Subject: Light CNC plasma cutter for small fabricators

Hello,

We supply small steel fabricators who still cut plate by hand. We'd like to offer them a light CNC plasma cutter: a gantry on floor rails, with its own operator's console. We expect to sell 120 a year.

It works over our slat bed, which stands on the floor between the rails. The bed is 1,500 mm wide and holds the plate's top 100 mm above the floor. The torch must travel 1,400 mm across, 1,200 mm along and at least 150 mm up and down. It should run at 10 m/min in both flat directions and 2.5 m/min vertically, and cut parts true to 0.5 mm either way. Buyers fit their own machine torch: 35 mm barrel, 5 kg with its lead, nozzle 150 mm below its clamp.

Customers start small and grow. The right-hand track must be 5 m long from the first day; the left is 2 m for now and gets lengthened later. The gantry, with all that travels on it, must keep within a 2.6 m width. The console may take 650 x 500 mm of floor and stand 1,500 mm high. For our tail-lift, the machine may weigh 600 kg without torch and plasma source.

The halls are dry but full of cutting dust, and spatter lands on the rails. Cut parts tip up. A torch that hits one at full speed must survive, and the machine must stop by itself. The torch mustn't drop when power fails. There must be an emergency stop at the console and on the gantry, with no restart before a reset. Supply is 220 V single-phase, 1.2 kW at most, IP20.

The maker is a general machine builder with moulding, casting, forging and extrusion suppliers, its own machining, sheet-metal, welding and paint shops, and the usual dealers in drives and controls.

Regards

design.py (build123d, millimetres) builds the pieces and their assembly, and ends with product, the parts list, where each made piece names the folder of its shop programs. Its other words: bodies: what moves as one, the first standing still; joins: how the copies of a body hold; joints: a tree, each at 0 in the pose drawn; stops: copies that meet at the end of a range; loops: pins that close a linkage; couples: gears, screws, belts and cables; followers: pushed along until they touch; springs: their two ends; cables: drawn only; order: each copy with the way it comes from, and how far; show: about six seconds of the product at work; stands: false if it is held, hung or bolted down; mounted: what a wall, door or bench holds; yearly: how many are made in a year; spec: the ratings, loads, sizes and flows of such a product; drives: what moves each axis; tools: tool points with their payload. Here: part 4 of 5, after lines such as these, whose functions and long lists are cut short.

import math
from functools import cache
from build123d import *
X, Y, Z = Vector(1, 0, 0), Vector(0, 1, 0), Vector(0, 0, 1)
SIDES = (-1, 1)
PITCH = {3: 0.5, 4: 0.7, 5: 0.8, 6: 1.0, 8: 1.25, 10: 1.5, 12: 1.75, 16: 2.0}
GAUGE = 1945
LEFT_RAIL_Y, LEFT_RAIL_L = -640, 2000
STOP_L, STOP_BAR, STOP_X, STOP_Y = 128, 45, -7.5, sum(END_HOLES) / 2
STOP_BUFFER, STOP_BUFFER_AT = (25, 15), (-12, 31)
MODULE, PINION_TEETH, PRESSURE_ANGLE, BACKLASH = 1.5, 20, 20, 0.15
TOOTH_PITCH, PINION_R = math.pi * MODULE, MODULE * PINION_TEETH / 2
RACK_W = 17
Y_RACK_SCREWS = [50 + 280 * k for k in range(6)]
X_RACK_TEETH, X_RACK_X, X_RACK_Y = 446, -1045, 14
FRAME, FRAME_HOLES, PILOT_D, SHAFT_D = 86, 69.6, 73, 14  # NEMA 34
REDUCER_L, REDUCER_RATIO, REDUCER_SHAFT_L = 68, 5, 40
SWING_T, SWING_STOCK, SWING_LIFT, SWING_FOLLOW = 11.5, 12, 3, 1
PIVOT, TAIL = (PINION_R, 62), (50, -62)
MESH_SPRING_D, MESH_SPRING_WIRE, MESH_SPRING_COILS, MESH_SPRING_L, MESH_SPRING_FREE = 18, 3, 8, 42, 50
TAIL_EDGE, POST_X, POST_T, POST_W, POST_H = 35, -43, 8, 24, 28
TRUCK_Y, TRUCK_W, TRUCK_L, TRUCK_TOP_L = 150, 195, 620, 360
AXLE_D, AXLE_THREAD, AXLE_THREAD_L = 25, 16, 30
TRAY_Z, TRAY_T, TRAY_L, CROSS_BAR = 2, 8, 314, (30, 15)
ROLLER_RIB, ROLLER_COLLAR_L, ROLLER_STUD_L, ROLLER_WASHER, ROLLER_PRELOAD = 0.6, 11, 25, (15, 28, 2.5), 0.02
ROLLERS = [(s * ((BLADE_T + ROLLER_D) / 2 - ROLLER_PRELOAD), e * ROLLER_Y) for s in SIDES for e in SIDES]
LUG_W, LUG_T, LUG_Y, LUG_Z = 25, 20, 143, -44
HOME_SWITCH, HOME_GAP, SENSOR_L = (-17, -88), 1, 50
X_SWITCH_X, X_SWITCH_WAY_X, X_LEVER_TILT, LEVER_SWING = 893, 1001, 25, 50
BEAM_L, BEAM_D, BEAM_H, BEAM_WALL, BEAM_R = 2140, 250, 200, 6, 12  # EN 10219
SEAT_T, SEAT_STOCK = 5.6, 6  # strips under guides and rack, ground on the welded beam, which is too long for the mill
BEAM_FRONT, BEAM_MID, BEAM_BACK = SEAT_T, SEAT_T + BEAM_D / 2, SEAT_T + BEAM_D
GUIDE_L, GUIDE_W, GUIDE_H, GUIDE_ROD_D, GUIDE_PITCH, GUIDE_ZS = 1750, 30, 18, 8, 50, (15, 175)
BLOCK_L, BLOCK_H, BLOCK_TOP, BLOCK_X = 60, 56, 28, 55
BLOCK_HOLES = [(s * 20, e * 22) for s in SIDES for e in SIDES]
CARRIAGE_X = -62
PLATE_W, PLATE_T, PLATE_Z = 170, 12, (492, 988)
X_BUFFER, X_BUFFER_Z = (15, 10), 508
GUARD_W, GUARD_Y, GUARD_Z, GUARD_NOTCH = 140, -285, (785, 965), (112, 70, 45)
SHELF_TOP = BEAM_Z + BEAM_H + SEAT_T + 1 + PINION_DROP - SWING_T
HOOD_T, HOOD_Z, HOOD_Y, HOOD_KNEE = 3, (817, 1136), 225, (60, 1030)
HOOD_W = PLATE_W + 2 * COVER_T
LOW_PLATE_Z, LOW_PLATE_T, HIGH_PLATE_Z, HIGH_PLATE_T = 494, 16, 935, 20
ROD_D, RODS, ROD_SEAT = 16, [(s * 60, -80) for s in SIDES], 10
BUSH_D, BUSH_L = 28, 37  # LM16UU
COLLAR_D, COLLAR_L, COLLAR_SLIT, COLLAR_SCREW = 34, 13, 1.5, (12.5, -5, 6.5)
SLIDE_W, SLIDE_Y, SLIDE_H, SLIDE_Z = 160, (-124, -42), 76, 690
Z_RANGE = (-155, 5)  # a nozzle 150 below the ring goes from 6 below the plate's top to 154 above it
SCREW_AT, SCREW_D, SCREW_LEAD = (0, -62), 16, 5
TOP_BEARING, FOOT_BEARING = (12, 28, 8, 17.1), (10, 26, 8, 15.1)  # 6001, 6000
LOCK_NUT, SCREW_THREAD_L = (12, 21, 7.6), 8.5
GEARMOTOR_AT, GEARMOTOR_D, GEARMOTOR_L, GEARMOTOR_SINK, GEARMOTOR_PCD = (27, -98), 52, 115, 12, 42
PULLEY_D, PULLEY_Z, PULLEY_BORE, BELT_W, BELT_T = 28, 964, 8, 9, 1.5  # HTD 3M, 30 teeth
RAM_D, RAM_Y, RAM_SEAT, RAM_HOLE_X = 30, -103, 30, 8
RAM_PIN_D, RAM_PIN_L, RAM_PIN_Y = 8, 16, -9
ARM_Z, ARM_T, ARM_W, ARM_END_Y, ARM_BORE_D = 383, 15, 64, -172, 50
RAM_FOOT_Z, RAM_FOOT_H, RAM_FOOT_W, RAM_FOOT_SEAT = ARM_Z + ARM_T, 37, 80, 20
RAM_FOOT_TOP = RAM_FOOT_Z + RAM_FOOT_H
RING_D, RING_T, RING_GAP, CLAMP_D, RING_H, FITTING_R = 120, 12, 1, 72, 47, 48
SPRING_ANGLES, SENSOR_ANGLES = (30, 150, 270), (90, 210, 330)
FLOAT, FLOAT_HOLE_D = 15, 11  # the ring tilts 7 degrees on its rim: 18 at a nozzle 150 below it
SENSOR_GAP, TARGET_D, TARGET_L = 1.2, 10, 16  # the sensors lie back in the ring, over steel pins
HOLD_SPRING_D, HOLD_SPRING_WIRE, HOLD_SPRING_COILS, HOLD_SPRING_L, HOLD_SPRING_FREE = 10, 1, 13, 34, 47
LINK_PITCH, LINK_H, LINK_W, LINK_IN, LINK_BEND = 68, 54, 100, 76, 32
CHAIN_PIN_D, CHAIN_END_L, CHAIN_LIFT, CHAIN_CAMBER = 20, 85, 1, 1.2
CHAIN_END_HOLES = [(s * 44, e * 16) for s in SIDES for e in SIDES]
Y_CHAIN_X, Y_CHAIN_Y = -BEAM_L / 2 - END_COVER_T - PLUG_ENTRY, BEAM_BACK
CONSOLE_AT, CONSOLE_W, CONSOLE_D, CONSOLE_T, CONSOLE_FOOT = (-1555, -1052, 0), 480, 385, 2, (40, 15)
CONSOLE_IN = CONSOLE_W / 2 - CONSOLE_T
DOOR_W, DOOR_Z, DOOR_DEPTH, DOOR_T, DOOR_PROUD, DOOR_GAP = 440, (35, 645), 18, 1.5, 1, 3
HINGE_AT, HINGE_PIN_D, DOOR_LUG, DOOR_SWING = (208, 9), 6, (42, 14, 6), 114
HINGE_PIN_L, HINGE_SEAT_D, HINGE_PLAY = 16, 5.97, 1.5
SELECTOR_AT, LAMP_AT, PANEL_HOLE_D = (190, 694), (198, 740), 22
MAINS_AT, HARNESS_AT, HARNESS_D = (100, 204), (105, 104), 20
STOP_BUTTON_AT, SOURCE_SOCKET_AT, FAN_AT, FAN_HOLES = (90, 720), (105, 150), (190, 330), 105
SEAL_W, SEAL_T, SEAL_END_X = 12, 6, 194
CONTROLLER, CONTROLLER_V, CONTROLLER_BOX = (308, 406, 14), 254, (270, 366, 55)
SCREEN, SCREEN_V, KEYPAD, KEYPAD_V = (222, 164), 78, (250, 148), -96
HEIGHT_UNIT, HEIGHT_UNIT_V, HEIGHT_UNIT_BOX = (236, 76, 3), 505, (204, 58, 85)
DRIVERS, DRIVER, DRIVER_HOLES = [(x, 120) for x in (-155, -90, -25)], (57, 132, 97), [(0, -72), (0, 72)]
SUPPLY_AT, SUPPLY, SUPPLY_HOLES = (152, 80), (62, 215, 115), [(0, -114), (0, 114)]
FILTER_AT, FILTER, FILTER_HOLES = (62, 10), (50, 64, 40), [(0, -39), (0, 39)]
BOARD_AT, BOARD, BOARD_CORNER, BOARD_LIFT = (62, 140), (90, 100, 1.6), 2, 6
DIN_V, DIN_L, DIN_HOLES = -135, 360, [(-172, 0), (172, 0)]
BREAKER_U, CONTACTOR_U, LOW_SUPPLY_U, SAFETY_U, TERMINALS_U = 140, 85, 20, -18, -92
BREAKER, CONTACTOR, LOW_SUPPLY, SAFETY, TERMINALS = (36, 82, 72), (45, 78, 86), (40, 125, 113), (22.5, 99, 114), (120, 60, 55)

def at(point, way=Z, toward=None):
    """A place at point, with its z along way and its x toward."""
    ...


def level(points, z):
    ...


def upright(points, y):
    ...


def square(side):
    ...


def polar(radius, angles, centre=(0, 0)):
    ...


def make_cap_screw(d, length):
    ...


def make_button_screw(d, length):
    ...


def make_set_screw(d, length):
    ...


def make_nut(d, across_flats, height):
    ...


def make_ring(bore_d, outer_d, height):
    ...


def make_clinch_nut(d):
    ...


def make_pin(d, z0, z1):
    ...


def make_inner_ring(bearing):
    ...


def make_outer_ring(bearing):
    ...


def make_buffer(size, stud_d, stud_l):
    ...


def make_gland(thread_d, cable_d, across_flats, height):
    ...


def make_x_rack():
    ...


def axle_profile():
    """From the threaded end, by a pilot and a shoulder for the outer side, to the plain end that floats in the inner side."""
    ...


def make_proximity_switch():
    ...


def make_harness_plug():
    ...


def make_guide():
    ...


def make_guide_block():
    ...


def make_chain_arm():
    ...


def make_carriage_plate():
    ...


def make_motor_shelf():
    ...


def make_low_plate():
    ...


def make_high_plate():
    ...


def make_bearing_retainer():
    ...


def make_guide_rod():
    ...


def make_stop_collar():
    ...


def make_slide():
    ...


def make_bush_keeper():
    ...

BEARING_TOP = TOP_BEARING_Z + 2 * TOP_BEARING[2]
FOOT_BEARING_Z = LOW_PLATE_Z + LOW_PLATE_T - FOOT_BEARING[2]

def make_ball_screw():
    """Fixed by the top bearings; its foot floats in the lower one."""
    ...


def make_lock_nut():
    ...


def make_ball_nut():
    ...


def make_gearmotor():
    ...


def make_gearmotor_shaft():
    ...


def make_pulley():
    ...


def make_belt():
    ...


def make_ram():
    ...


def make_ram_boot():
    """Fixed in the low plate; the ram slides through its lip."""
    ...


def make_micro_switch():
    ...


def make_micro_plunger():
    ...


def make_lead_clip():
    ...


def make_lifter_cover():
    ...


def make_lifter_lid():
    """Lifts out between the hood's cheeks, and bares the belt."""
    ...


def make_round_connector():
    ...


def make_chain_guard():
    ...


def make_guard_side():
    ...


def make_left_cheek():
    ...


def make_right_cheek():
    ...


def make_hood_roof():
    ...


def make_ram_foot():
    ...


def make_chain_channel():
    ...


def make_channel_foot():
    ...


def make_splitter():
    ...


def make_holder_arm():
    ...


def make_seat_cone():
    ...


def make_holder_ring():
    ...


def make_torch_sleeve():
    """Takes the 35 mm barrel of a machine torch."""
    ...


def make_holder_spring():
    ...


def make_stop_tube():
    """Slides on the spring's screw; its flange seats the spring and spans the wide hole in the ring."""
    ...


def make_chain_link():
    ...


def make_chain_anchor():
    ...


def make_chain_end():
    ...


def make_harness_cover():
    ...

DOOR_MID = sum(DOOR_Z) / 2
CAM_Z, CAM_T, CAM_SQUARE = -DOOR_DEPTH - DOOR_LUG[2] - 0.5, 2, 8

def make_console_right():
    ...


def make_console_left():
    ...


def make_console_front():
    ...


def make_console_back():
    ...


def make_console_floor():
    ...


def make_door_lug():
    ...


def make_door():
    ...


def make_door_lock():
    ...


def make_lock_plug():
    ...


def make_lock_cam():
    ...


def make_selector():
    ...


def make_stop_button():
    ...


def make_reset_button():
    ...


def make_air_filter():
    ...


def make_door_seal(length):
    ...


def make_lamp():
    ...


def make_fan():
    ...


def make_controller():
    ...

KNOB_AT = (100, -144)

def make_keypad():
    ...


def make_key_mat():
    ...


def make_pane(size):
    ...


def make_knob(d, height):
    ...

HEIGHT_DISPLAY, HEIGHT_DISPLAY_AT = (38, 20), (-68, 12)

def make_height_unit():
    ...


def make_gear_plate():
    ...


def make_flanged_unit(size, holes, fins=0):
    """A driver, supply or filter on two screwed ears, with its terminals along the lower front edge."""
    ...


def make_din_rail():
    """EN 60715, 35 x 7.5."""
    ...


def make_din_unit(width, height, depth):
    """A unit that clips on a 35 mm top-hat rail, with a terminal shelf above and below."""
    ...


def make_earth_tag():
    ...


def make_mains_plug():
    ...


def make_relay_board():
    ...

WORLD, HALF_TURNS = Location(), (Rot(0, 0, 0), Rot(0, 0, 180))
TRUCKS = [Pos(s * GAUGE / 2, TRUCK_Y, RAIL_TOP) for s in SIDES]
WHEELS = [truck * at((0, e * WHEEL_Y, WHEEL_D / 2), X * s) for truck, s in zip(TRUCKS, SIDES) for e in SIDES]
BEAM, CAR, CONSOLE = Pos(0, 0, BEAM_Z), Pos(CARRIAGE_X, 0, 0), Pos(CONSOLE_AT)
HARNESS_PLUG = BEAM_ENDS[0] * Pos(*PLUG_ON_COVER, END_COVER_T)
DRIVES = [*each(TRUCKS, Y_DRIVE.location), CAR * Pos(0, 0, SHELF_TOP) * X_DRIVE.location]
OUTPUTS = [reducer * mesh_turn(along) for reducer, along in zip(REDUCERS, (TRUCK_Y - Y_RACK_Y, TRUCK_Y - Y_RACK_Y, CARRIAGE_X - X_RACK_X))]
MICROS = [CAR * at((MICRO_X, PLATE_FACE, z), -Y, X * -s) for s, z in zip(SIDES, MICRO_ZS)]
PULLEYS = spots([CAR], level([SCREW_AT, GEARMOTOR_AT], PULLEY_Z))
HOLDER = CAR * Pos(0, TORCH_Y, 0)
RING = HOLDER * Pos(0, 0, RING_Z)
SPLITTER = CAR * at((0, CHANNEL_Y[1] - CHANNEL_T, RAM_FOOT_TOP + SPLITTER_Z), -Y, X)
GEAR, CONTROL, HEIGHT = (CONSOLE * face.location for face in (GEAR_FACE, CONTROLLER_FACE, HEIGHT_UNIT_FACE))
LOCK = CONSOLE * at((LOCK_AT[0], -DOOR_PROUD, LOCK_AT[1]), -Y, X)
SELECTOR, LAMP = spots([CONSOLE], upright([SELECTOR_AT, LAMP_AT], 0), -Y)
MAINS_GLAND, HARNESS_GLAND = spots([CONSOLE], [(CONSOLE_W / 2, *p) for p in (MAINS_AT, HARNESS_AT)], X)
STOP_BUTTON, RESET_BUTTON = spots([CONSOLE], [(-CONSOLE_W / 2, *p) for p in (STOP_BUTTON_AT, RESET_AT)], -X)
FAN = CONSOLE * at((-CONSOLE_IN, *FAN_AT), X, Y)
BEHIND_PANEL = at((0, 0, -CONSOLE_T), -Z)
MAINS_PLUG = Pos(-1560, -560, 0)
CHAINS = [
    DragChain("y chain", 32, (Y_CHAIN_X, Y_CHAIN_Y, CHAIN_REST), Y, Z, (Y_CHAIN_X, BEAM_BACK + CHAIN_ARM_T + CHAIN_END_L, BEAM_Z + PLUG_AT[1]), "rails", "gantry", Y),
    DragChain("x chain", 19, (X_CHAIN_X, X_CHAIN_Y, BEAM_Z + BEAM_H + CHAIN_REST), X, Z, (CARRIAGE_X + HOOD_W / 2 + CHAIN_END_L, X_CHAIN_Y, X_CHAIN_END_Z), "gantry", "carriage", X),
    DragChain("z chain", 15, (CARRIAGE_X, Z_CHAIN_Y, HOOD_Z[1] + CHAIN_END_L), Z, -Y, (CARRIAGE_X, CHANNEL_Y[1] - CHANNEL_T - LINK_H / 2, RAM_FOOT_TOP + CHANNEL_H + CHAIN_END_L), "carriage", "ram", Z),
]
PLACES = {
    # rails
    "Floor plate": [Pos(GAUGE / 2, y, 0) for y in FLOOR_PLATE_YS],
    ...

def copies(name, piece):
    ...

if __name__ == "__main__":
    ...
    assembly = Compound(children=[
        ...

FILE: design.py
        HARNESS_PLUG * make_harness_plug(),  # Harness plug-1
        *copies("Socket screw", make_button_screw(4, 8)),  # Socket screw
        *copies("Cover clinch nut", make_clinch_nut(4)),  # Cover clinch nut
        *copies("Guide rail", make_guide()),  # Guide rail
        *copies("Guide screw", make_cap_screw(5, 25)),  # Guide screw
        *copies("Guide block", make_guide_block()),  # Guide block
        BEAM * Pos(X_RACK_X, X_RACK_Y, BEAM_H + SEAT_T) * Rot(0, 0, -90) * make_x_rack(),  # X rack-1
        *copies("X rack screw", make_cap_screw(5, 25)),  # X rack screw
        BEAM * Pos(0, BEAM_BACK, 0) * make_chain_arm(),  # Chain arm-1
        *copies("Chain arm screw", make_cap_screw(6, 12)),  # Chain arm screw
        CAR * make_carriage_plate(),  # Carriage plate-1
        *copies("Block screw", make_cap_screw(5, 16)),  # Block screw
        CAR * Pos(0, 0, SHELF_TOP) * make_motor_shelf(),  # Motor shelf-1
        *copies("Shelf screw", make_cap_screw(6, 20)),  # Shelf screw
        CAR * Pos(0, 0, LOW_PLATE_Z) * make_low_plate(),  # Low plate-1
        CAR * Pos(0, 0, HIGH_PLATE_Z) * make_high_plate(),  # High plate-1
        *copies("Lifter screw", make_cap_screw(6, 20)),  # Lifter screw
        *copies("Guide rod", make_guide_rod()),  # Guide rod
        *copies("Ball bush", make_ring(ROD_D + 0.04, BUSH_D, BUSH_L)),  # Ball bush
        *copies("Bush keeper", make_bush_keeper()),  # Bush keeper
        *copies("Keeper screw", make_button_screw(4, 8)),  # Keeper screw
        *copies("Stop collar", make_stop_collar()),  # Stop collar
        *copies("Collar screw", make_cap_screw(5, 12)),  # Collar screw
        CAR * Pos(0, 0, SLIDE_Z) * make_slide(),  # Slide-1
        CAR * Pos(*SCREW_AT, 0) * make_ball_screw(),  # Ball screw-1
        CAR * Pos(*SCREW_AT, SLIDE_Z + SLIDE_H) * make_ball_nut(),  # Ball nut-1
        *copies("Nut screw", make_cap_screw(5, 20)),  # Nut screw
        *copies("Top bearing outer", make_outer_ring(TOP_BEARING)),  # Top bearing outer
        *copies("Top bearing inner", make_inner_ring(TOP_BEARING)),  # Top bearing inner
        CAR * Pos(*SCREW_AT, FOOT_BEARING_Z) * make_outer_ring(FOOT_BEARING),  # Foot bearing outer-1
        CAR * Pos(*SCREW_AT, FOOT_BEARING_Z) * make_inner_ring(FOOT_BEARING),  # Foot bearing inner-1
        CAR * Pos(*SCREW_AT, BEARING_TOP) * make_bearing_retainer(),  # Bearing retainer-1
        *copies("Retainer screw", make_button_screw(4, 8)),  # Retainer screw
        CAR * Pos(*SCREW_AT, BEARING_TOP) * make_ring(12.1, 16, 0.5),  # Shim ring-1
        CAR * Pos(*SCREW_AT, BEARING_TOP + 0.5) * make_lock_nut(),  # Lock nut-1

        CAR * Pos(*GEARMOTOR_AT, HIGH_PLATE_Z + GEARMOTOR_SINK) * make_gearmotor(),  # Gearmotor-1
        CAR * Pos(*GEARMOTOR_AT, HIGH_PLATE_Z + GEARMOTOR_SINK) * make_gearmotor_shaft(),  # Gearmotor shaft-1
        *copies("Gearmotor screw", make_cap_screw(4, 16)),  # Gearmotor screw
        *copies("Pulley", make_pulley()),  # Pulley
        *copies("Pulley set screw", make_set_screw(4, 6)),  # Pulley set screw
        CAR * Pos(0, 0, PULLEY_Z + 1.5) * make_belt(),  # Belt-1
        CAR * Pos(0, RAM_Y, RAM_FOOT_TOP - RAM_FOOT_SEAT) * make_ram(),  # Ram-1
        *copies("Ram pin", make_ring(RAM_PIN_D - 3, RAM_PIN_D, RAM_PIN_L)),  # Ram pin
        *copies("Ram top screw", make_cap_screw(6, 50)),  # Ram top screw
        CAR * Pos(0, RAM_Y, LOW_PLATE_Z) * make_ram_boot(),  # Ram boot-1
        *copies("Micro switch", make_micro_switch()),  # Micro switch
        *copies("Micro plunger", make_micro_plunger()),  # Micro plunger
        *copies("Micro switch screw", make_cap_screw(3, 16)),  # Micro switch screw
        *copies("Lead clip", make_lead_clip()),  # Lead clip
        CAR * make_lifter_cover(),  # Lifter cover-1
        CAR * Pos(0, 0, PLATE_Z[1]) * make_lifter_lid(),  # Lifter lid-1
        CAR * make_chain_guard(),  # Chain guard-1
        CAR * Pos(-GUARD_W / 2, 0, 0) * make_guard_side(),  # Guard side-1
        *copies("Round connector", make_round_connector()),  # Round connector
        *copies("Connector nut", make_nut(16, 19, 3)),  # Connector nut
        *copies("Cover screw", make_button_screw(4, 8)),  # Cover screw
        *copies("Carriage buffer", make_buffer(X_BUFFER, 4, 8)),  # Carriage buffer
        CAR * Pos(HOOD_T - HOOD_W / 2, 0, 0) * make_left_cheek(),  # Left cheek-1
        CAR * Pos(HOOD_W / 2, 0, 0) * make_right_cheek(),  # Right cheek-1
        CAR * make_hood_roof(),  # Hood roof-1
        *copies("Hood screw", make_button_screw(5, 12)),  # Hood screw
        CAR * Pos(0, 0, RAM_FOOT_Z) * make_ram_foot(),  # Ram foot-1
        *copies("Ram foot screw", make_cap_screw(6, 20)),  # Ram foot screw
        CAR * Pos(0, 0, RAM_FOOT_TOP) * make_chain_channel(),  # Chain channel-1
        CAR * Pos(0, 0, RAM_FOOT_TOP) * make_channel_foot(),  # Channel foot-1
        *copies("Channel screw", make_cap_screw(6, 16)),  # Channel screw
        SPLITTER * make_splitter(),  # Sensor splitter-1
        *copies("Splitter screw", make_cap_screw(4, 16)),  # Splitter screw
        *copies("Splitter clinch nut", make_clinch_nut(4)),  # Splitter clinch nut
        *copies("Chain clinch nut", make_clinch_nut(5)),  # Chain clinch nut
        HOLDER * Pos(0, 0, ARM_Z) * make_holder_arm(),  # Holder arm-1
        *copies("Arm screw", make_cap_screw(6, 20)),  # Arm screw
        *copies("Seat cone", make_seat_cone()),  # Seat cone
        *copies("Sensor target", make_pin(TARGET_D, 0, TARGET_L)),  # Sensor target
        RING * make_holder_ring(),  # Holder ring-1
        RING * Pos(0, 0, RING_H) * Rot(0, 0, 30) * make_torch_sleeve(),  # Torch sleeve-1
        *copies("Clamp screw", make_set_screw(6, 12)),  # Clamp screw
        *copies("Stop tube", make_stop_tube()),  # Stop tube
        *copies("Holder spring", make_holder_spring()),  # Holder spring
        *copies("Spring washer", make_ring(5.3, 10, 1)),  # Spring washer
        *copies("Spring screw", make_cap_screw(5, 70)),  # Spring screw
        *copies("Spring lock nut", make_nut(5, 8, 2.5)),  # Spring lock nut
        *copies("Collision sensor", make_proximity_switch()),  # Collision sensor
        *copies("Sensor nut", make_nut(8, 13, 4)),  # Sensor nut
        *copies("Chain anchor", make_chain_anchor()),  # Chain anchor
        *copies("Chain end", make_chain_end()),  # Chain end
        *copies("Chain link", make_chain_link()),  # Chain link
        *copies("Chain pin", make_pin(CHAIN_PIN_D, 0, (LINK_W - LINK_IN) / 2 + 1)),  # Chain pin
        *copies("Chain floor screw", make_button_screw(5, 12)),  # Chain floor screw
        *copies("Chain end screw", make_cap_screw(5, 16)),  # Chain end screw
        CONSOLE * Pos(-CONSOLE_W / 2, 0, 0) * make_console_left(),  # Console left-1
        CONSOLE * Pos(CONSOLE_IN, 0, 0) * make_console_right(),  # Console right-1
        CONSOLE * make_console_front(),  # Console front-1
        CONSOLE * make_console_back(),  # Console back-1
        CONSOLE * Pos(0, 0, CONSOLE_FOOT[1]) * make_console_floor(),  # Console floor-1
        *copies("Console foot", make_buffer(CONSOLE_FOOT, 6, 8)),  # Console foot
        *copies("Foot nut", make_nut(6, 10, 5.2)),  # Foot nut
        *copies("Door lug", make_door_lug()),  # Door lug
        CONSOLE * make_door(),  # Door-1
        *copies("Door side seal", make_door_seal(DOOR_Z[1] - DOOR_Z[0])),  # Door side seal
        *copies("Door end seal", make_door_seal(DOOR_W / 2 + SEAL_W + SEAL_END_X)),  # Door end seal
        *copies("Hinge pin", make_pin(HINGE_PIN_D, 0, HINGE_PIN_L)),  # Hinge pin
        LOCK * make_door_lock(),  # Door lock-1
        LOCK * make_lock_plug(),  # Lock plug-1
        LOCK * make_lock_cam(),  # Lock cam-1
        LOCK * at((0, 0, CAM_Z - CAM_T), -Z) * make_button_screw(5, 12),  # Cam screw-1
        SELECTOR * make_selector(),  # Main switch-1
        *copies("Stop button", make_stop_button()),  # Stop button
        RESET_BUTTON * make_reset_button(),  # Reset button-1
        *copies("Panel nut", make_nut(PANEL_HOLE_D, 27, 4)),  # Panel nut
        LAMP * make_lamp(),  # Pilot lamp-1
        LAMP * BEHIND_PANEL * make_nut(8, 13, 4),  # Lamp nut-1
        MAINS_GLAND * make_gland(20, 8, 24, 26),  # Mains gland-1
        MAINS_GLAND * BEHIND_PANEL * make_nut(20, 26, 5),  # Mains gland nut-1
        HARNESS_GLAND * make_gland(40, HARNESS_D, 50, 40),  # Harness gland-1
        HARNESS_GLAND * BEHIND_PANEL * make_nut(40, 50, 7),  # Harness gland nut-1
        Pos(Y_CHAIN_X, 0, 0) * make_harness_cover(),  # Harness cover-1
        MAINS_PLUG * make_mains_plug(),  # Mains plug-1
        FAN * make_fan(),  # Fan-1
        *copies("Air filter", make_air_filter()),  # Air filter
        *copies("Filter clinch nut", make_clinch_nut(4)),  # Filter clinch nut
        *copies("Fan screw", make_button_screw(4, 20)),  # Fan screw
        *copies("Plate standoff", make_ring(5, 7.1, 16)),  # Plate standoff
        GEAR * make_gear_plate(),  # Gear plate-1
        *copies("Plate screw", make_button_screw(5, 12)),  # Plate screw
        *copies("Stepper driver", make_flanged_unit(DRIVER, DRIVER_HOLES, 7)),  # Stepper driver
        GEAR * Pos(*SUPPLY_AT, 0) * make_flanged_unit(SUPPLY, SUPPLY_HOLES),  # Motor supply-1
        GEAR * Pos(*FILTER_AT, 0) * make_flanged_unit(FILTER, FILTER_HOLES),  # Mains filter-1
        GEAR * Pos(0, DIN_V, 0) * make_din_rail(),  # DIN rail-1
        GEAR * Pos(BREAKER_U, DIN_V, 0) * make_din_unit(*BREAKER),  # Breaker-1
        GEAR * Pos(CONTACTOR_U, DIN_V, 0) * make_din_unit(*CONTACTOR),  # Contactor-1
        GEAR * Pos(LOW_SUPPLY_U, DIN_V, 0) * make_din_unit(*LOW_SUPPLY),  # Control supply-1
        GEAR * Pos(SAFETY_U, DIN_V, 0) * make_din_unit(*SAFETY),  # Safety relay-1
        GEAR * Pos(TERMINALS_U, DIN_V, 0) * make_din_unit(*TERMINALS),  # Terminal block-1
        *copies("Earth stud", make_pin(4, 0, 8)),  # Earth stud
        *copies("Earth screw", make_button_screw(4, 12)),  # Earth screw
        *copies("Earth tag", make_earth_tag()),  # Earth tag
        *copies("Earth nut", make_nut(4, 7, 3.2)),  # Earth nut
        *copies("Gear screw", make_button_screw(4, 8)),  # Gear screw
        *copies("Rail screw", make_button_screw(4, 6)),  # Rail screw
        *copies("Gear clinch nut", make_clinch_nut(4)),  # Gear clinch nut
        *copies("Panel clinch nut", make_clinch_nut(4)),  # Panel clinch nut
        *copies("Board standoff", make_ring(3, 4.2, 8)),  # Board standoff
        GEAR * Pos(*BOARD_AT, BOARD_LIFT) * make_relay_board(),  # Relay board-1
        *copies("Board screw", make_cap_screw(3, 6)),  # Board screw
        CONTROL * make_controller(),  # Controller-1
        CONTROL * Pos(0, SCREEN_V, CONTROLLER[2] - 2) * make_pane(SCREEN),  # Screen-1
        CONTROL * Pos(0, 0, CONTROLLER[2] - 4) * make_key_mat(),  # Key mat-1
        CONTROL * Pos(0, 0, CONTROLLER[2] - 4) * make_keypad(),  # Keypad-1
        CONTROL * Pos(*KNOB_AT, CONTROLLER[2] - 1) * make_knob(30, 18),  # Speed knob-1
        *copies("Controller screw", make_cap_screw(4, 16)),  # Controller screw
        HEIGHT * make_height_unit(),  # Height unit-1
        HEIGHT * Pos(*HEIGHT_DISPLAY_AT, HEIGHT_UNIT[2] - 2) * make_pane(HEIGHT_DISPLAY),  # Height display-1
        *copies("Height knob", make_knob(17, 17)),  # Height knob
        *copies("Height unit screw", make_button_screw(4, 8)),  # Height unit screw
    ])


# ---------------------------------------------------------------- the product: pieces

STEEL, LIGHT_ALLOY = "mild steel S235", "aluminium 6061-T6"
BLUE, RAW, BRIGHT, BLACK = "#17197d paint", "#332d29 paint", "zinc steel", "black plastic"


def xyz(point):
    return [round(c, 4) for c in Vector(point)]


def thread(d, start, end, male=False, pitch=None):
    return {"male": male, "d": d, "pitch": pitch or PITCH[d], "from": xyz(start), "to": xyz(end)}


def tapped(d, points, way, depth):
    return [thread(d, p, Vector(p) + way * depth) for p in points]


def shank(d, z0, z1, pitch=None):
    return [thread(d, (0, 0, z0), (0, 0, z1), True, pitch)]


def nut_thread(d, height, pitch=1.5):
    return [thread(d, (0, 0, 0), (0, 0, height), pitch=pitch)]


def unit(name, material, finish, grams=None, threads=None):
    return {"bought": name, "material": material, "finish": finish} | ({"grams": grams} if grams else {}) | ({"threads": threads} if threads else {})


MADE = {
    (STEEL, RAW): ["Rail base", "Floor plate", "Rail pad", "Stop pad", "Jack block", "Stand top", "Stand bottom", "Block shell", "Block end"],
    (STEEL, "blackened steel"): ["Fishplate", "Rail clip", "End stop", "Long stop", "Switch dog"],
    (STEEL, BLUE): ["Outer side", "Inner side", "Deck", "Nose", "Cross bar", "Beam", "End frame", "Plug cover", "End cover", "Chain arm", "Lifter cover", "Lifter lid",
                    "Chain guard", "Guard side", "Left cheek", "Right cheek", "Hood roof", "Chain channel", "Channel foot", "Console left", "Console right", "Console front",
                    "Console back", "Console floor", "Door lug", "Guide seat", "Rack seat", "Beam foot"],
    (STEEL, "#e6c619 paint"): ["Nose cover", "Harness cover"],
    (STEEL, "white paint"): ["Door"],
    (STEEL, BRIGHT): ["Drive tray", "Stop lug", "Spring post", "Swing plate", "Motor shelf", "Wheel spacer", "Bearing retainer", "Bush keeper", "Gear plate"],
    ("steel C45", "blackened steel"): ["Wheel", "Axle", "Pinion", "Pinion housing", "Pivot bush"],
    ("steel C45", "chrome"): ["Ram"],
    ("hardened shaft steel", "steel"): ["Guide rod"],
    ("stainless steel 304", "stainless steel"): ["Seat cone", "Stop tube"],
    ("stainless steel 420", "stainless steel"): ["Scraper"],
    ("spring steel", "steel"): ["Mesh spring", "Holder spring"],
    (LIGHT_ALLOY, BLUE): ["Carriage plate"],
    (LIGHT_ALLOY, "aluminium"): ["Low plate", "High plate", "Slide", "Ram foot", "Holder arm", "Holder ring"],
    ("acetal (POM)", "white plastic"): ["Torch sleeve"],
    ("FR4", "green plastic"): ["Relay board"],
}
STANDARD = {
    "ISO4017 M10x70": ["Left stop bolt"], "ISO4017 M10x65": ["Right stop bolt"], "ISO4017 M10x60": ["Jack screw"], "ISO4017 M10x35": ["Clip bolt"], "ISO4017 M10x30": ["Dog bolt"],
    "ISO4017 M10x25": ["Stand bolt"], "ISO4017 M10x20": ["Joint bolt"],
    "ISO4762 M12x30": ["Beam bolt"], "ISO4762 M8x25": ["Pivot screw"], "ISO4762 M8x20": ["Tray screw"], "ISO4762 M6x50": ["Ram top screw"], "ISO4762 M6x12": ["Chain arm screw"],
    "ISO4762 M6x20": ["Shelf screw", "Lifter screw", "Ram foot screw", "Arm screw"], "ISO4762 M6x16": ["Channel screw"], "ISO4762 M5x70": ["Spring screw"],
    "ISO4762 M5x25": ["X rack screw", "Guide screw"], "ISO4762 M5x20": ["Y rack screw", "Motor screw", "Nut screw"], "ISO4762 M5x16": ["Block screw", "Chain end screw"], "ISO4762 M5x12": ["Collar screw"],
    "ISO4762 M4x30": ["Switch screw"], "ISO4762 M4x16": ["Gearmotor screw", "Splitter screw", "Controller screw"],
    "ISO4762 M3x16": ["Micro switch screw"], "ISO4762 M3x6": ["Board screw"], "ISO10642 M6x20": ["Reducer screw"],
    "ISO7380 M5x12": ["Hood screw", "Chain floor screw", "Plate screw", "Cam screw"], "ISO7380 M5x10": ["Scraper screw"], "ISO7380 M5x8": ["Nose screw", "End cover screw"],
    "ISO7380 M4x12": ["Earth screw"], "ISO7380 M4x20": ["Fan screw"], "ISO7380 M4x6": ["Rail screw"],
    "ISO7380 M4x8": ["Socket screw", "Retainer screw", "Keeper screw", "Cover screw", "Gear screw", "Height unit screw"],
    "ISO4026 M6x12": ["Clamp screw"], "ISO4026 M5x6": ["Pinion set screw"], "ISO4026 M4x6": ["Pulley set screw"], "ROD M8x70": ["Spring stud"],
    "ISO7040 M16": ["Axle nut"], "ISO4032 M12x1.5": ["Roller nut"], "ISO4032 M10": ["Stand nut"], "ISO4032 M8": ["Spring nut"], "ISO4032 M6": ["Foot nut"], "ISO4032 M4": ["Earth nut"],
    "ISO4035 M8x1": ["Home switch nut", "Sensor nut", "Lamp nut"], "ISO4035 M8": ["Jam nut"], "ISO4035 M5": ["Spring lock nut"],
    "ISO7089 M14": ["Roller washer"], "ISO7089 M8": ["Spring seat"], "ISO7089 M5": ["Spring washer"],
    "CLINCH M5": ["Chain clinch nut"], "CLINCH M4": ["Cover clinch nut", "Splitter clinch nut", "Gear clinch nut", "Panel clinch nut", "Filter clinch nut"], "STUD M4x8": ["Earth stud"],
    "ISO2338 10x16": ["Beam dowel", "Sensor target"], "ISO2338 6x16": ["Hinge pin"], "STANDOFF M5x16": ["Plate standoff"], "STANDOFF M3x8": ["Board standoff"],
    "BEARING 6001": ["Top bearing outer", "Top bearing inner"],
    "BEARING 6000": ["Foot bearing outer", "Foot bearing inner"],
}
REDUCER_NAME = f"planetary reducer NEMA 34, {REDUCER_RATIO}:1, 50 N m, shaft {SHAFT_D} x {REDUCER_SHAFT_L}"
Y_MOTOR_NAME, X_MOTOR_NAME = "stepper motor NEMA 34, 8.5 N m, 6 A, with keyed M16 plug", "stepper motor NEMA 34, 4.5 N m, 4.2 A, with keyed M16 plug"
LIFT_MOTOR_NAME, SCREW_NAME = "DC gear motor 24 V 35 W, 500 rpm, 0.6 N m, with power-off brake, 0.2 N m at the rotor", "ball screw SFU1605 with nut, ends machined"
ROLLER_NAME, GUIDE_NAME = "eccentric cam follower KRE32", "twin-shaft linear guide 30 x 18 with blocks"
LIMIT_NAME, MICRO_NAME = "roller-lever limit switch 24 V 5 A, IP65, with keyed M12 plug", "micro switch 24 V 5 A"
CHAIN_NAME, LOCK_NAME, PLUG_NAME = "drag chain 35 x 75, R125", "quarter-turn cabinet lock", "keyed heavy-duty connector 10B, 42 poles 10 A, socket and latched plug"
CONTROLLER_NAME, HEIGHT_NAME = "CNC cutting controller 24 V 30 W, 10.4 inch screen", "arc-voltage height controller 24 V 50 W with motor bridge"
SENSOR_NAME = "inductive proximity switch M8 x 1, flush, range 2 on steel, 24 V"
HOME_NAME, COLLISION_NAME = f"{SENSOR_NAME}, with keyed plug", f"{SENSOR_NAME}, NPN normally open"
CHAIN_END_THREADS = lambda way: tapped(5, [(way * CHAIN_END_L, *p) for p in CHAIN_END_HOLES], X * -way, 14)
UNITS = {
    "Left rail": unit("guide rail ISO 7465 T90/B, 2 m, drilled to order", "steel", "#4a4540 paint"),
    "Right rail": unit("guide rail ISO 7465 T90/B, 2.5 m, drilled to order", "steel", "#4a4540 paint"),
    "Y rack": unit("gear rack module 1.5, 17 x 17 x 1500, tapped M5", "steel", "blackened steel", None, tapped(5, [(0, y, RACK_W / 2) for y in Y_RACK_SCREWS], -X, 11)),
    "X rack": unit("gear rack module 1.5, 17 x 17 x 2100, drilled", "steel", "blackened steel"),
    "Rail buffer": unit("rubber buffer 25 x 15, M6", "rubber", "black rubber", 12, shank(6, 0, -8)),
    "Carriage buffer": unit("rubber buffer 15 x 10, M4", "rubber", "black rubber", 4, shank(4, 0, -8)),
    "Console foot": unit("rubber foot 40 x 15, M6", "rubber", "black rubber", 30, shank(6, 0, -8)),
    "Wheel bearing outer": unit("sealed ball bearing 6205-2RS", "steel", "steel", 85),
    "Wheel bearing inner": unit("sealed ball bearing 6205-2RS", "steel", "steel", 45),
    "Pinion bearing outer": unit("sealed ball bearing 6005-2RS", "steel", "steel", 52),
    "Pinion bearing inner": unit("sealed ball bearing 6005-2RS", "steel", "steel", 28),
    "Axle washer": unit("thick washer DIN 7349 M16", "steel", BRIGHT),
    "Lock washer": unit("wedge-locking washer pair M12, 13 x 19.5 x 2", "steel", BRIGHT),
    "Ram pin": unit("spring pin ISO 8752 8 x 16", "spring steel", "blackened steel"),
    "Lock nut": unit("slotted nylon-insert lock nut GUK M12 x 1", "steel", BRIGHT, None, nut_thread(LOCK_NUT[0], LOCK_NUT[2], 1)),
    "Lead clip": unit("barbed push-in cable clip for a 3 lead, 3.2 hole, grip 12", "PA6", BLACK),
    "Cable bush": unit("cable grommet for a 25 hole", "rubber", "black rubber"),
    "Torch lead bush": unit("cable grommet for a 40 hole", "rubber", "black rubber"),
    "Grommet": unit("cable grommet for a 10 hole", "rubber", "black rubber"),
    "Circlip": unit("circlip DIN 472 52 x 2", "spring steel", "blackened steel") | {"flexible": True},
    "Roller stud": unit(ROLLER_NAME, "steel", "steel", None, shank(12, ROLLER_COLLAR_L, ROLLER_STUD_L, 1.5)),
    "Side roller": unit(ROLLER_NAME, "steel", "steel"),
    "Reducer": unit(REDUCER_NAME, "steel", "aluminium", 1900, tapped(6, level(square(FRAME_HOLES), 0), Z, 12) + tapped(5, level(square(FRAME_HOLES), REDUCER_L), -Z, 13)),
    "Reducer input": unit(REDUCER_NAME, "steel", "steel", 130),
    "Reducer output": unit(REDUCER_NAME, "steel", "steel", 470),
    "Pinion key": unit("parallel key DIN 6885 B 5 x 5 x 25", "steel", "steel"),
    "Y stepper": unit(Y_MOTOR_NAME, "steel", "black paint", 2600),
    "Y rotor": unit(Y_MOTOR_NAME, "steel", "steel", 1200),
    "X stepper": unit(X_MOTOR_NAME, "steel", "black paint", 1650),
    "X rotor": unit(X_MOTOR_NAME, "steel", "steel", 750),
    "Y stepper plug": unit(Y_MOTOR_NAME, "PA6", BLACK),
    "X stepper plug": unit(X_MOTOR_NAME, "PA6", BLACK),
    "Home switch": unit(HOME_NAME, "brass", "chrome", 15, shank(8, 0, 44, 1)),
    "Home switch plug": unit(HOME_NAME, "PA6", BLACK),
    "Collision sensor": unit(COLLISION_NAME, "brass", "chrome", 15, shank(8, 0, 44, 1)),
    "Limit switch plug": unit(LIMIT_NAME, "PA6", BLACK),
    "Limit switch": unit(LIMIT_NAME, "zinc", "aluminium", 110),
    "Switch lever": unit(LIMIT_NAME, "steel", "steel", 22),
    "Micro switch": unit(MICRO_NAME, "PBT-GF30", BLACK, 6),
    "Micro plunger": unit(MICRO_NAME, "acetal (POM)", "red plastic"),
    "Harness socket": unit(PLUG_NAME, "aluminium", "grey paint", 170),
    "Harness plug": unit(PLUG_NAME, "aluminium", "grey paint", 280),
    "Guide rail": unit(GUIDE_NAME, "aluminium", "aluminium", 3000),
    "Guide block": unit(GUIDE_NAME, "aluminium", "aluminium", 220, tapped(5, upright(BLOCK_HOLES, -BLOCK_TOP), Y, 12)),
    "Ball bush": unit("linear ball bearing LM16UU", "steel", "steel", 69),
    "Stop collar": unit("slit clamp collar 16 x 34 x 13", "steel", BRIGHT, None, tapped(5, [(COLLAR_SCREW[0], COLLAR_SLIT / 2, COLLAR_SCREW[2])], Y, 8)),
    "Ball screw": unit(SCREW_NAME, "steel", "steel", None, shank(12, BEARING_TOP, BEARING_TOP + SCREW_THREAD_L, 1)),
    "Ball nut": unit(SCREW_NAME, "steel", "steel"),
    "Shim ring": unit("shim ring DIN 988 12 x 16 x 0.5", "steel", "steel"),
    "Gearmotor": unit(LIFT_MOTOR_NAME, "steel", BRIGHT, 800, tapped(4, level(polar(GEARMOTOR_PCD / 2, (0, 90, 180, 270)), 0), -Z, 10)),
    "Gearmotor shaft": unit(LIFT_MOTOR_NAME, "steel", "steel", 300),
    "Pulley": unit("timing pulley HTD 3M, 30 teeth, bore 8", "aluminium", "aluminium", None, tapped(4, [(9.5, 0, 16)], -X, 5.5)),
    "Belt": unit("timing belt HTD 180-3M-9", "rubber", "black rubber"),
    "Ram boot": unit("ribbed wiper boot for a 30 rod, 48 x 46", "rubber", "black rubber"),
    "Round connector": unit("circular connector GX16, 6 poles 5 A, keyed", "brass", "chrome", 25, shank(16, 0, -12, 1)),
    "Connector nut": unit("lock nut M16 x 1", "brass", "chrome", None, nut_thread(16, 3, 1)),
    "Sensor splitter": unit("sensor junction box with AND logic, NPN, 3 keyed M8 ports, 24 V", "PA6", BLACK, 20),
    "Chain anchor": unit(CHAIN_NAME, "PA6-GF30", BLACK, None, CHAIN_END_THREADS(-1)),
    "Chain end": unit(CHAIN_NAME, "PA6-GF30", BLACK, None, CHAIN_END_THREADS(1)),
    "Chain link": unit(CHAIN_NAME, "PA6-GF30", BLACK),
    "Chain pin": unit(CHAIN_NAME, "PA6", "#d9a616 plastic"),
    "Door lock": unit(LOCK_NAME, "zinc", "black paint", 70, shank(PANEL_HOLE_D, 0, -DOOR_DEPTH, 1.5)),
    "Lock plug": unit(LOCK_NAME, "zinc", "chrome", None, tapped(5, [(0, 0, CAM_Z - CAM_T + 0.2)], Z, 13.8)),
    "Lock cam": unit("lock cam 48, square 8", "steel", BRIGHT),
    "Main switch": unit("selector switch 22 mm, 2 poles, 250 V 10 A", "PA6", BLACK, 45, shank(PANEL_HOLE_D, 0, -14, 1.5)),
    "Stop button": unit("emergency stop button 22 mm, 2 NC, 24 V 10 A", "PA6", "red plastic", 55, shank(PANEL_HOLE_D, 0, -14, 1.5)),
    "Reset button": unit("push button 22 mm, 1 NO, 24 V 10 A", "PA6", "blue plastic", 35, shank(PANEL_HOLE_D, 0, -14, 1.5)),
    "Safety relay": unit("safety relay 24 V 2 W, two channels, monitored manual reset, 3 NO 6 A", "PA6", "yellow plastic", 190),
    "Air filter": unit("fan filter 120 with G3 mat and clip-on cover", "ABS", BLACK, 45),
    "Door side seal": unit("self-adhesive EPDM foam strip 12 x 6 x 610", "foam", "black rubber"),
    "Door end seal": unit("self-adhesive EPDM foam strip 12 x 6 x 426", "foam", "black rubber"),
    "Panel nut": unit("panel nut M22 x 1.5", "PA6", BLACK, None, nut_thread(PANEL_HOLE_D, 4)),
    "Pilot lamp": unit("LED pilot lamp 8 mm, 24 V 0.4 W", "PC", "red plastic", 3, shank(8, 0, -20, 1)),
    "Mains gland": unit("cable gland M20 x 1.5", "PA6", BLACK, None, shank(20, 0, -11, 1.5)),
    "Mains gland nut": unit("gland nut M20 x 1.5", "PA6", BLACK, None, nut_thread(20, 5)),
    "Harness gland": unit("cable gland M40 x 1.5", "PA6", BLACK, None, shank(40, 0, -11, 1.5)),
    "Harness gland nut": unit("gland nut M40 x 1.5", "PA6", BLACK, None, nut_thread(40, 7)),
    "Mains plug": unit("mains plug 250 V 10 A with earth", "PVC", BLACK, 45),
    "Fan": unit("fan 120 x 25, 24 V 4 W", "PBT-GF30", BLACK, 160, tapped(4, level(square(FAN_HOLES), 0), Z, 10)),
    "Stepper driver": unit("stepper driver 80 V 7.2 A", "aluminium", "black paint", 620),
    "Motor supply": unit("power supply 220 V to 60 V 16 A, 1000 W", "aluminium", "aluminium", 1500),
    "Mains filter": unit("mains filter 250 V 10 A", "steel", BRIGHT, 220),
    "DIN rail": unit("top-hat rail EN 60715 35 x 7.5", "steel", BRIGHT),
    "Breaker": unit("circuit breaker C10, 2 poles, 250 V", "PA6", "light grey plastic", 230),
    "Contactor": unit("contactor 250 V 12 A, coil 24 V 5 W, 2 NC mirror contacts", "PA6", "light grey plastic", 380),
    "Control supply": unit("power supply 220 V to 24 V 5 A, 120 W", "aluminium", "aluminium", 600),
    "Terminal block": unit("terminal block, 42 ways 10 A", "PA6", "grey plastic", 350),
    "Earth tag": unit("earth tag M4", "brass", "brass"),
    "Controller": unit(CONTROLLER_NAME, "ABS", "#7d8490 plastic", 3600),
    "Screen": unit(CONTROLLER_NAME, "PC", "#5f8f80 plastic"),
    "Key mat": unit(CONTROLLER_NAME, "ABS", "#c9cdd2 plastic"),
    "Keypad": unit(CONTROLLER_NAME, "ABS", "#25282e plastic"),
    "Speed knob": unit(CONTROLLER_NAME, "ABS", BLACK),
    "Height unit": unit(HEIGHT_NAME, "aluminium", "#7d8490 paint", 900),
    "Height display": unit(HEIGHT_NAME, "acrylic", "#3a1014 plastic"),
    "Height knob": unit(HEIGHT_NAME, "ABS", BLACK),
}
PIECES = ({name: {"folder": name.lower().replace(" ", "_"), "material": material, "finish": finish} for (material, finish), names in MADE.items() for name in names}
          | {name: {"bought": standard} for standard, names in STANDARD.items() for name in names} | UNITS)
PIECES["Axle"]["threads"] = shank(AXLE_THREAD, axle_profile()[0][1], axle_profile()[2][1])
PIECES["Spring post"]["threads"] = tapped(8, [(POST_X, TAIL[1], SWING_T / 2)], X, POST_T)
PIECES["Drive tray"]["threads"] = [thread(8, (*HOME_SWITCH, TRAY_Z), (*HOME_SWITCH, TRAY_Z + TRAY_T), pitch=1)]
PIECES["Holder ring"]["threads"] = [thread(8, (*p, 0), (*p, RING_T), pitch=1) for p in polar(FITTING_R, SENSOR_ANGLES)]


# ---------------------------------------------------------------- the product: bodies and joints


def some(name, *numbers):
    return [f"{name}-{n}" for n in numbers]


def every(*names):
    return [f"{name}-{n + 1}" for name in names for n in range(len(PLACES.get(name, [WORLD])))]


def share(k, parts, *names):
    """The k-th of so many equal shares of each name's copies."""
    return [copy for name in names for size in [len(PLACES[name]) // parts] for copy in every(name)[k * size:(k + 1) * size]]


def where(frame, point=(0, 0, 0)):
    return xyz((frame * Pos(point)).position)


def heading(frame, way=Z):
    return xyz((frame * Pos(way)).position - frame.position)


def joint(name, kind, on, frame, axis=Z, **more):
    return {"name": name, "type": kind, "on": on, "moves": name, "at": where(frame), "axis": heading(frame, axis), **more}


def pairs(firsts, seconds, how):
    return [[a, b, how] for a, b in zip(firsts, seconds, strict=True)]


def onto(copies, base, how="weld"):
    return [[copy, base, how] for copy in copies]


Y_LOST = STOP_Y + STOP_L / 2 + STOP_BUFFER[1] + LUG_Y + LUG_T / 2
Y_RANGE = (LEFT_RAIL_Y + Y_LOST - TRUCK_Y, LEFT_RAIL_Y + LEFT_RAIL_L - Y_LOST - TRUCK_Y)  # set by the shorter rail
SWING_BITE = round(math.degrees(BACKLASH / (2 * math.tan(math.radians(PRESSURE_ANGLE)) * PIVOT[1])), 2)  # the spring closes the backlash
X_RANGE = tuple(s * ((GAUGE - TRUCK_W - HOOD_W) / 2 - X_BUFFER[1]) - CARRIAGE_X for s in SIDES)
DRIVE_NAMES, DRIVE_ON = ("left", "right", "cross"), ("gantry", "gantry", "carriage")
STEPPERS, ROTORS, RACKS = every("Y stepper", "X stepper"), every("Y rotor", "X rotor"), every("Y rack", "X rack")
STEPPER_PLUGS = every("Y stepper plug", "X stepper plug")
TRAYS, DRIVE_SEAT = every("Drive tray", "Motor shelf"), ("Spring post", "Spring stud", "Jam nut", "Spring nut", "Spring seat", "Mesh spring", "Pivot bush", "Pivot screw")
FIRST_LINK = [sum(chain.links for chain in CHAINS[:k]) for k in range(len(CHAINS))]

BODIES = {
    "rails": ["Rail base-1"],
    "gantry": every("Outer side", "Inner side", "Deck", "Nose", "Cross bar", "Nose cover", "Nose screw", "Scraper", "Scraper screw", "Wheel bearing inner", "Wheel spacer", "Axle",
                    "Axle washer", "Axle nut", "Drive tray", "Stop lug", "Tray screw", "Roller stud", "Roller washer", "Roller nut", "Home switch", "Home switch nut", "Beam dowel", "Beam bolt",
                    "Limit switch", "Switch screw", "Beam", "End frame", "Plug cover", "End cover", "End cover screw", "Harness socket", "Harness plug", "Socket screw", "Guide rail",
                    "Guide screw", "X rack", "X rack screw", "Chain arm", "Chain arm screw", "Cable bush", "Grommet", "Lock washer", "Cover clinch nut", "Earth screw",
                    "Guide seat", "Rack seat", "Beam foot", "Torch lead bush", "Home switch plug", "Limit switch plug") + ["Earth tag-4", "Earth nut-4", "Stop button-2", "Panel nut-5"]
    + share(0, 3, *DRIVE_SEAT, "Chain end", "Chain end screw") + share(1, 3, *DRIVE_SEAT, "Chain anchor") + share(0, 2, "Chain floor screw"),
    "carriage": every("Guide block", "Carriage plate", "Block screw", "Motor shelf", "Shelf screw", "Low plate", "High plate", "Lifter screw", "Guide rod", "Stop collar", "Collar screw",
                      "Top bearing outer", "Foot bearing outer", "Bearing retainer", "Retainer screw", "Gearmotor", "Gearmotor screw", "Belt", "Ram boot", "Micro switch",
                      "Micro switch screw", "Lifter cover", "Lifter lid", "Chain guard", "Guard side", "Lead clip", "Cover screw", "Carriage buffer", "Left cheek", "Right cheek",
                      "Hood roof", "Hood screw") + ["Round connector-1", "Connector nut-1"]
    + share(1, 3, "Chain end", "Chain end screw") + share(2, 3, *DRIVE_SEAT, "Chain anchor", "Chain end screw"),
    "ram": every("Slide", "Ball bush", "Bush keeper", "Keeper screw", "Ball nut", "Nut screw", "Ram", "Ram pin", "Ram top screw", "Ram foot", "Ram foot screw", "Chain channel", "Channel foot", "Channel screw", "Sensor splitter",
                 "Splitter screw", "Splitter clinch nut", "Chain clinch nut", "Holder arm", "Arm screw", "Seat cone", "Sensor target", "Spring washer", "Spring screw", "Spring lock nut", "Holder spring")
    + ["Chain end-3"] + share(1, 2, "Chain floor screw"),
    "holder": every("Holder ring", "Torch sleeve", "Clamp screw", "Collision sensor", "Sensor nut", "Stop tube"),
    "ball screw": every("Ball screw", "Top bearing inner", "Foot bearing inner", "Shim ring", "Lock nut") + share(0, 2, "Pulley", "Pulley set screw"),
    "lift motor": ["Gearmotor shaft-1"] + share(1, 2, "Pulley", "Pulley set screw"),
    "door": every("Door", "Door lock") + ["Panel nut-3", "Earth stud-3", "Earth tag-3", "Earth nut-3"],
    "lock": every("Lock plug", "Lock cam", "Cam screw"),
}
JOINTS = [
    joint("gantry", "slide", "rails", TRUCKS[0], Y, range=Y_RANGE),
    joint("carriage", "slide", "gantry", CAR * BEAM * Pos(0, -GUIDE_H, sum(GUIDE_ZS) / 2), X, range=X_RANGE),
    joint("ram", "slide", "carriage", CAR * Pos(0, RODS[0][1], SLIDE_Z + SLIDE_H / 2), range=Z_RANGE),
    joint("holder", "slide", "ram", RING, range=(0, FLOAT)),  # it also tilts any way, first on its cones and then on its rim
    joint("ball screw", "hinge", "carriage", PULLEYS[0]),
    joint("lift motor", "hinge", "carriage", PULLEYS[1]),
    joint("door", "hinge", "rails", CONSOLE * Pos(*HINGE_AT, DOOR_MID), range=(0, DOOR_SWING), after={"lock": 90}, holds_by="hand"),
    joint("lock", "hinge", "door", LOCK, range=(0, 90), holds_by=["Lock plug-1", "Door lock-1"]),  # by the lock's own spring washer
]
STOPS_AT = [
    ("gantry", Y_RANGE[0], "Stop lug-1", "Rail buffer-1"), ("gantry", Y_RANGE[1], "Stop lug-2", "Rail buffer-2"),
    ("gantry", Y_RANGE[0], "Stop lug-3", "Rail buffer-3"), ("gantry", Y_RANGE[1], "Stop lug-4", "Rail buffer-4"),
    ("carriage", X_RANGE[0], "Carriage buffer-1", "Inner side-1"), ("carriage", X_RANGE[1], "Carriage buffer-2", "Inner side-2"),
    ("ram", Z_RANGE[0], "Bush keeper-2", "Stop collar-1"), ("ram", Z_RANGE[1], "Slide-1", "Stop collar-2"),
    ("holder", 0, "Holder ring-1", "Seat cone-1"), ("holder", FLOAT, "Stop tube-1", "Spring washer-1"),
]
COUPLES = [
    {"follows": "ball screw", "drive": "ram", "ratio": -360 / SCREW_LEAD, "between": ["Ball screw-1", "Ball nut-1"], "unit": True},
    {"follows": "lift motor", "drive": "ball screw", "between": ["Pulley-2", "Pulley-1"], "belt": "Belt-1"},
]
SPRINGS = [{"copy": copy, "from": ["holder", where(place)], "to": ["ram", where(place, Z * HOLD_SPRING_L)]} for copy, place in zip(every("Holder spring"), PLACES["Holder spring"])]
FOLLOWERS, LOOPS = [], []

JOINS = (onto(every("Floor plate", "Rail pad", "Stop pad"), "Rail base-1") + [[copy, f"Rail pad-{k // 2 + 1}", "weld"] for k, copy in enumerate(every("Jack block"))]
         + [["Stand top-1", "Stand bottom-1", "weld"], ["Block shell-1", "Block shell-2", "weld"]] + onto(every("Block shell"), "Block end-1")
         + onto(every("End frame", "Guide seat", "Rack seat", "Beam foot"), "Beam-1") + pairs(every("Spring post"), TRAYS, "weld") + pairs(every("Pinion key"), every("Reducer output"), "press")
         + onto(every("Foot bearing outer"), "Low plate-1", "press") + onto(every("Seat cone", "Sensor target"), "Holder arm-1", "press")
         + pairs(every("Pinion housing"), every("Swing plate"), "press") + pairs(every("Pinion bearing inner"), every("Pinion"), "press")
         + onto(every("Ram pin"), "Ram-1", "press") + onto(every("Stop collar"), "Guide rod-2", "clamp")
         + onto(every("Lead clip"), "Carriage plate-1", "snap")
         + onto(every("Cable bush") + some("Grommet", 3, 4), "Beam-1", "press") + onto(some("Grommet", 1, 2), "Inner side-1", "press") + onto(every("Ram boot"), "Low plate-1", "press")
         + pairs(every("Torch lead bush"), every("Plug cover", "Beam"), "press")
         + onto(every("Filter clinch nut"), "Console back-1", "press") + onto(every("Door side seal", "Door end seal"), "Console front-1", "glue")
         + onto(every("Cover clinch nut"), "Plug cover-1", "press") + onto(every("Splitter clinch nut", "Chain clinch nut"), "Chain channel-1", "press")
         + onto(every("Gear clinch nut"), "Gear plate-1", "press") + onto(every("Panel clinch nut"), "Console front-1", "press")
         + pairs(every("Earth stud"), every("Gear plate", "Console floor", "Door"), "press")
         + onto(every("Chain guard", "Guard side"), "Lifter cover-1") + onto(every("Guard side"), "Chain guard-1")
         + onto(every("Left cheek", "Right cheek"), "Hood roof-1") + onto(every("Channel foot"), "Chain channel-1")
         + [[side, wall, "weld"] for side in every("Console left", "Console right") for wall in every("Console front", "Console back", "Console floor")]
         + onto(some("Door lug", 1, 2), "Console right-1") + onto(some("Door lug", 3), "Console left-1") + pairs(every("Hinge pin"), some("Door lug", 1, 2), "press")
         + onto(every("Plate standoff"), "Console back-1", "press") + onto(every("Board standoff"), "Gear plate-1", "press")
         + onto(every("Breaker", "Contactor", "Control supply", "Safety relay", "Terminal block"), "DIN rail-1", "snap"))

for k in range(2):
    JOINS += [[side, web, "weld"] for side in share(k, 2, "Outer side", "Inner side") for web in share(k, 2, "Deck", "Nose", "Cross bar")]
    JOINS += onto(share(k, 2, "Stop lug"), TRAYS[k]) + onto(share(k, 2, "Beam dowel"), f"Deck-{k + 1}", "press")

for k, place in enumerate(WHEELS):
    BODIES[f"wheel {k + 1}"] = share(k, 4, "Wheel", "Wheel bearing outer", "Circlip")
    JOINTS.append(joint(f"wheel {k + 1}", "hinge", "gantry", place))
    JOINS += onto(share(k, 4, "Wheel bearing outer"), f"Wheel-{k + 1}", "press")
    COUPLES.append({"follows": f"wheel {k + 1}", "drive": "gantry", "friction": True, "between": [f"Wheel-{k + 1}", "Left rail-1" if k < 2 else "Right rail-1"]})

for k, place in enumerate(PLACES["Side roller"]):
    BODIES[f"side roller {k + 1}"] = some("Side roller", k + 1)
    JOINTS.append(joint(f"side roller {k + 1}", "hinge", "gantry", place))
    COUPLES.append({"follows": f"side roller {k + 1}", "drive": "gantry", "friction": True, "between": [f"Side roller-{k + 1}", "Left rail-1" if k < len(ROLLERS) else "Right rail-1"]})

for k, (name, on, place) in enumerate(zip(DRIVE_NAMES, DRIVE_ON, DRIVES)):
    swing, pinion, rotor = f"{name} swing", f"{name} pinion", f"{name} rotor"
    BODIES[swing] = share(k, 3, "Swing plate", "Pinion housing", "Pinion bearing outer", "Reducer", "Reducer screw", "Motor screw") + [STEPPERS[k], STEPPER_PLUGS[k]]
    BODIES[pinion] = share(k, 3, "Reducer output", "Pinion", "Pinion key", "Pinion set screw", "Pinion bearing inner")
    BODIES[rotor] = share(k, 3, "Reducer input") + [ROTORS[k]]
    JOINTS += [joint(swing, "hinge", on, place * Pos(PIVOT), range=(-SWING_LIFT, SWING_BITE)), joint(pinion, "hinge", swing, place), joint(rotor, "hinge", swing, place)]
    STOPS_AT += [(swing, SWING_BITE, f"Pinion-{k + 1}", RACKS[k]), (swing, -SWING_LIFT, f"Swing plate-{k + 1}", f"Spring stud-{k + 1}")]
    COUPLES += [{"follows": pinion, "drive": on, "ratio": -math.degrees(1 / PINION_R), "between": [f"Pinion-{k + 1}", RACKS[k]]},
                {"follows": rotor, "drive": pinion, "ratio": REDUCER_RATIO, "between": share(k, 3, "Reducer input", "Reducer output"), "unit": True}]
    foot = PLACES["Mesh spring"][k]
    SPRINGS.append({"copy": f"Mesh spring-{k + 1}", "from": [on, where(foot)], "to": [swing, where(foot, Z * MESH_SPRING_L)]})

for k, (place, way, dog) in enumerate(zip(PLACES["Switch lever"], (1, -1, -1, 1), ("Switch dog-1", "Switch dog-2", "Lifter cover-1", "Lifter cover-1"))):
    BODIES[f"limit lever {k + 1}"] = some("Switch lever", k + 1)
    JOINTS.append(joint(f"limit lever {k + 1}", "hinge", "gantry", place, Z * way, range=(0, LEVER_SWING)))
    FOLLOWERS.append({"joint": f"limit lever {k + 1}", "between": [f"Switch lever-{k + 1}", dog], "toward": -1})

for k, place in enumerate(MICROS):
    BODIES[f"limit plunger {k + 1}"] = some("Micro plunger", k + 1)
    JOINTS.append(joint(f"limit plunger {k + 1}", "slide", "carriage", place * Pos(0, 8, 6), -Y, range=(0, 2.5)))
    FOLLOWERS.append({"joint": f"limit plunger {k + 1}", "between": [f"Micro plunger-{k + 1}", "Slide-1"], "toward": -1})

for c, (chain, first) in enumerate(zip(CHAINS, FIRST_LINK)):
    for k, (place, bend) in enumerate(zip(chain.places, chain.bends(chain.angles))):
        BODIES[chain.body(k)] = some("Chain link", first + k + 1) + share(first + c + k, len(PLACES["Chain pin"]) // 2, "Chain pin")
        JOINTS.append(joint(chain.body(k), "hinge", chain.body(k - 1), place, -Y, range=(round(-bend, 3), round(LINK_BEND - bend, 3)), limp=True))
    BODIES[chain.bodies[1]] += share(first + c + chain.links, len(PLACES["Chain pin"]) // 2, "Chain pin")
    LOOPS.append({"between": [chain.body(chain.links - 1), chain.bodies[1]], "at": where(chain.places[-1]), "axis": heading(chain.places[-1], Y)})


# ---------------------------------------------------------------- the product: order of assembly


def put(copies, way=Z, travel=100):
    return {"put": copies, "from": xyz(way), "travel": travel}


def moved_in(copies, *moves):
    return {"put": copies, "path": [xyz(move) for move in moves]}


def driven(copies, travel=40, way=1):
    """Steps that bring copies in along their own axes."""
    ways = {}
    for copy in copies:
        name, number = copy.rsplit("-", 1)
        ways.setdefault(tuple(heading(PLACES[name][int(number) - 1], Z * way)), []).append(copy)
    return [put(same, axis, travel) for axis, same in ways.items()]


def group(name, steps, way=Z, travel=100):
    return [{"group": name, "steps": steps}, put([f"@{name}"], way, travel)]


def one_by_one(copies, way=Z, travel=100):
    return [put([copy], way, travel) for copy in copies]


def rack_drive(k):
    mine = lambda *names: share(k, 3, *names)
    key_side, spring_way = Vector(heading(OUTPUTS[k], X)), Vector(heading(DRIVES[k], X))
    pinion = [put(mine("Pinion")), put(mine("Pinion bearing outer", "Pinion bearing inner"))]
    plate = [put(mine("Swing plate")), put(mine("Pinion housing"))]
    return [put(mine("Spring post"), Z, 40), put(mine("Jam nut"), Z, 40), put(mine("Spring nut"), Z, 40), put(mine("Spring stud"), -spring_way, 75),
            moved_in(mine("Spring seat"), spring_way * 40, Z * 40), moved_in(mine("Mesh spring"), spring_way * 38, Z * 40),
            *group(f"{DRIVE_NAMES[k]} drive", [
                put(mine("Reducer", "Reducer input", "Reducer output")), put(mine("Pinion key"), key_side, 60), *group(f"{DRIVE_NAMES[k]} pinion", pinion, -Z, 60),
                *driven(mine("Pinion set screw")), *group(f"{DRIVE_NAMES[k]} swing plate", plate, -Z), *driven(mine("Reducer screw")),
                put([STEPPERS[k], ROTORS[k], STEPPER_PLUGS[k]]), *driven(mine("Motor screw"), 130)]),
            *driven(mine("Pivot bush")), *driven(mine("Pivot screw"))]
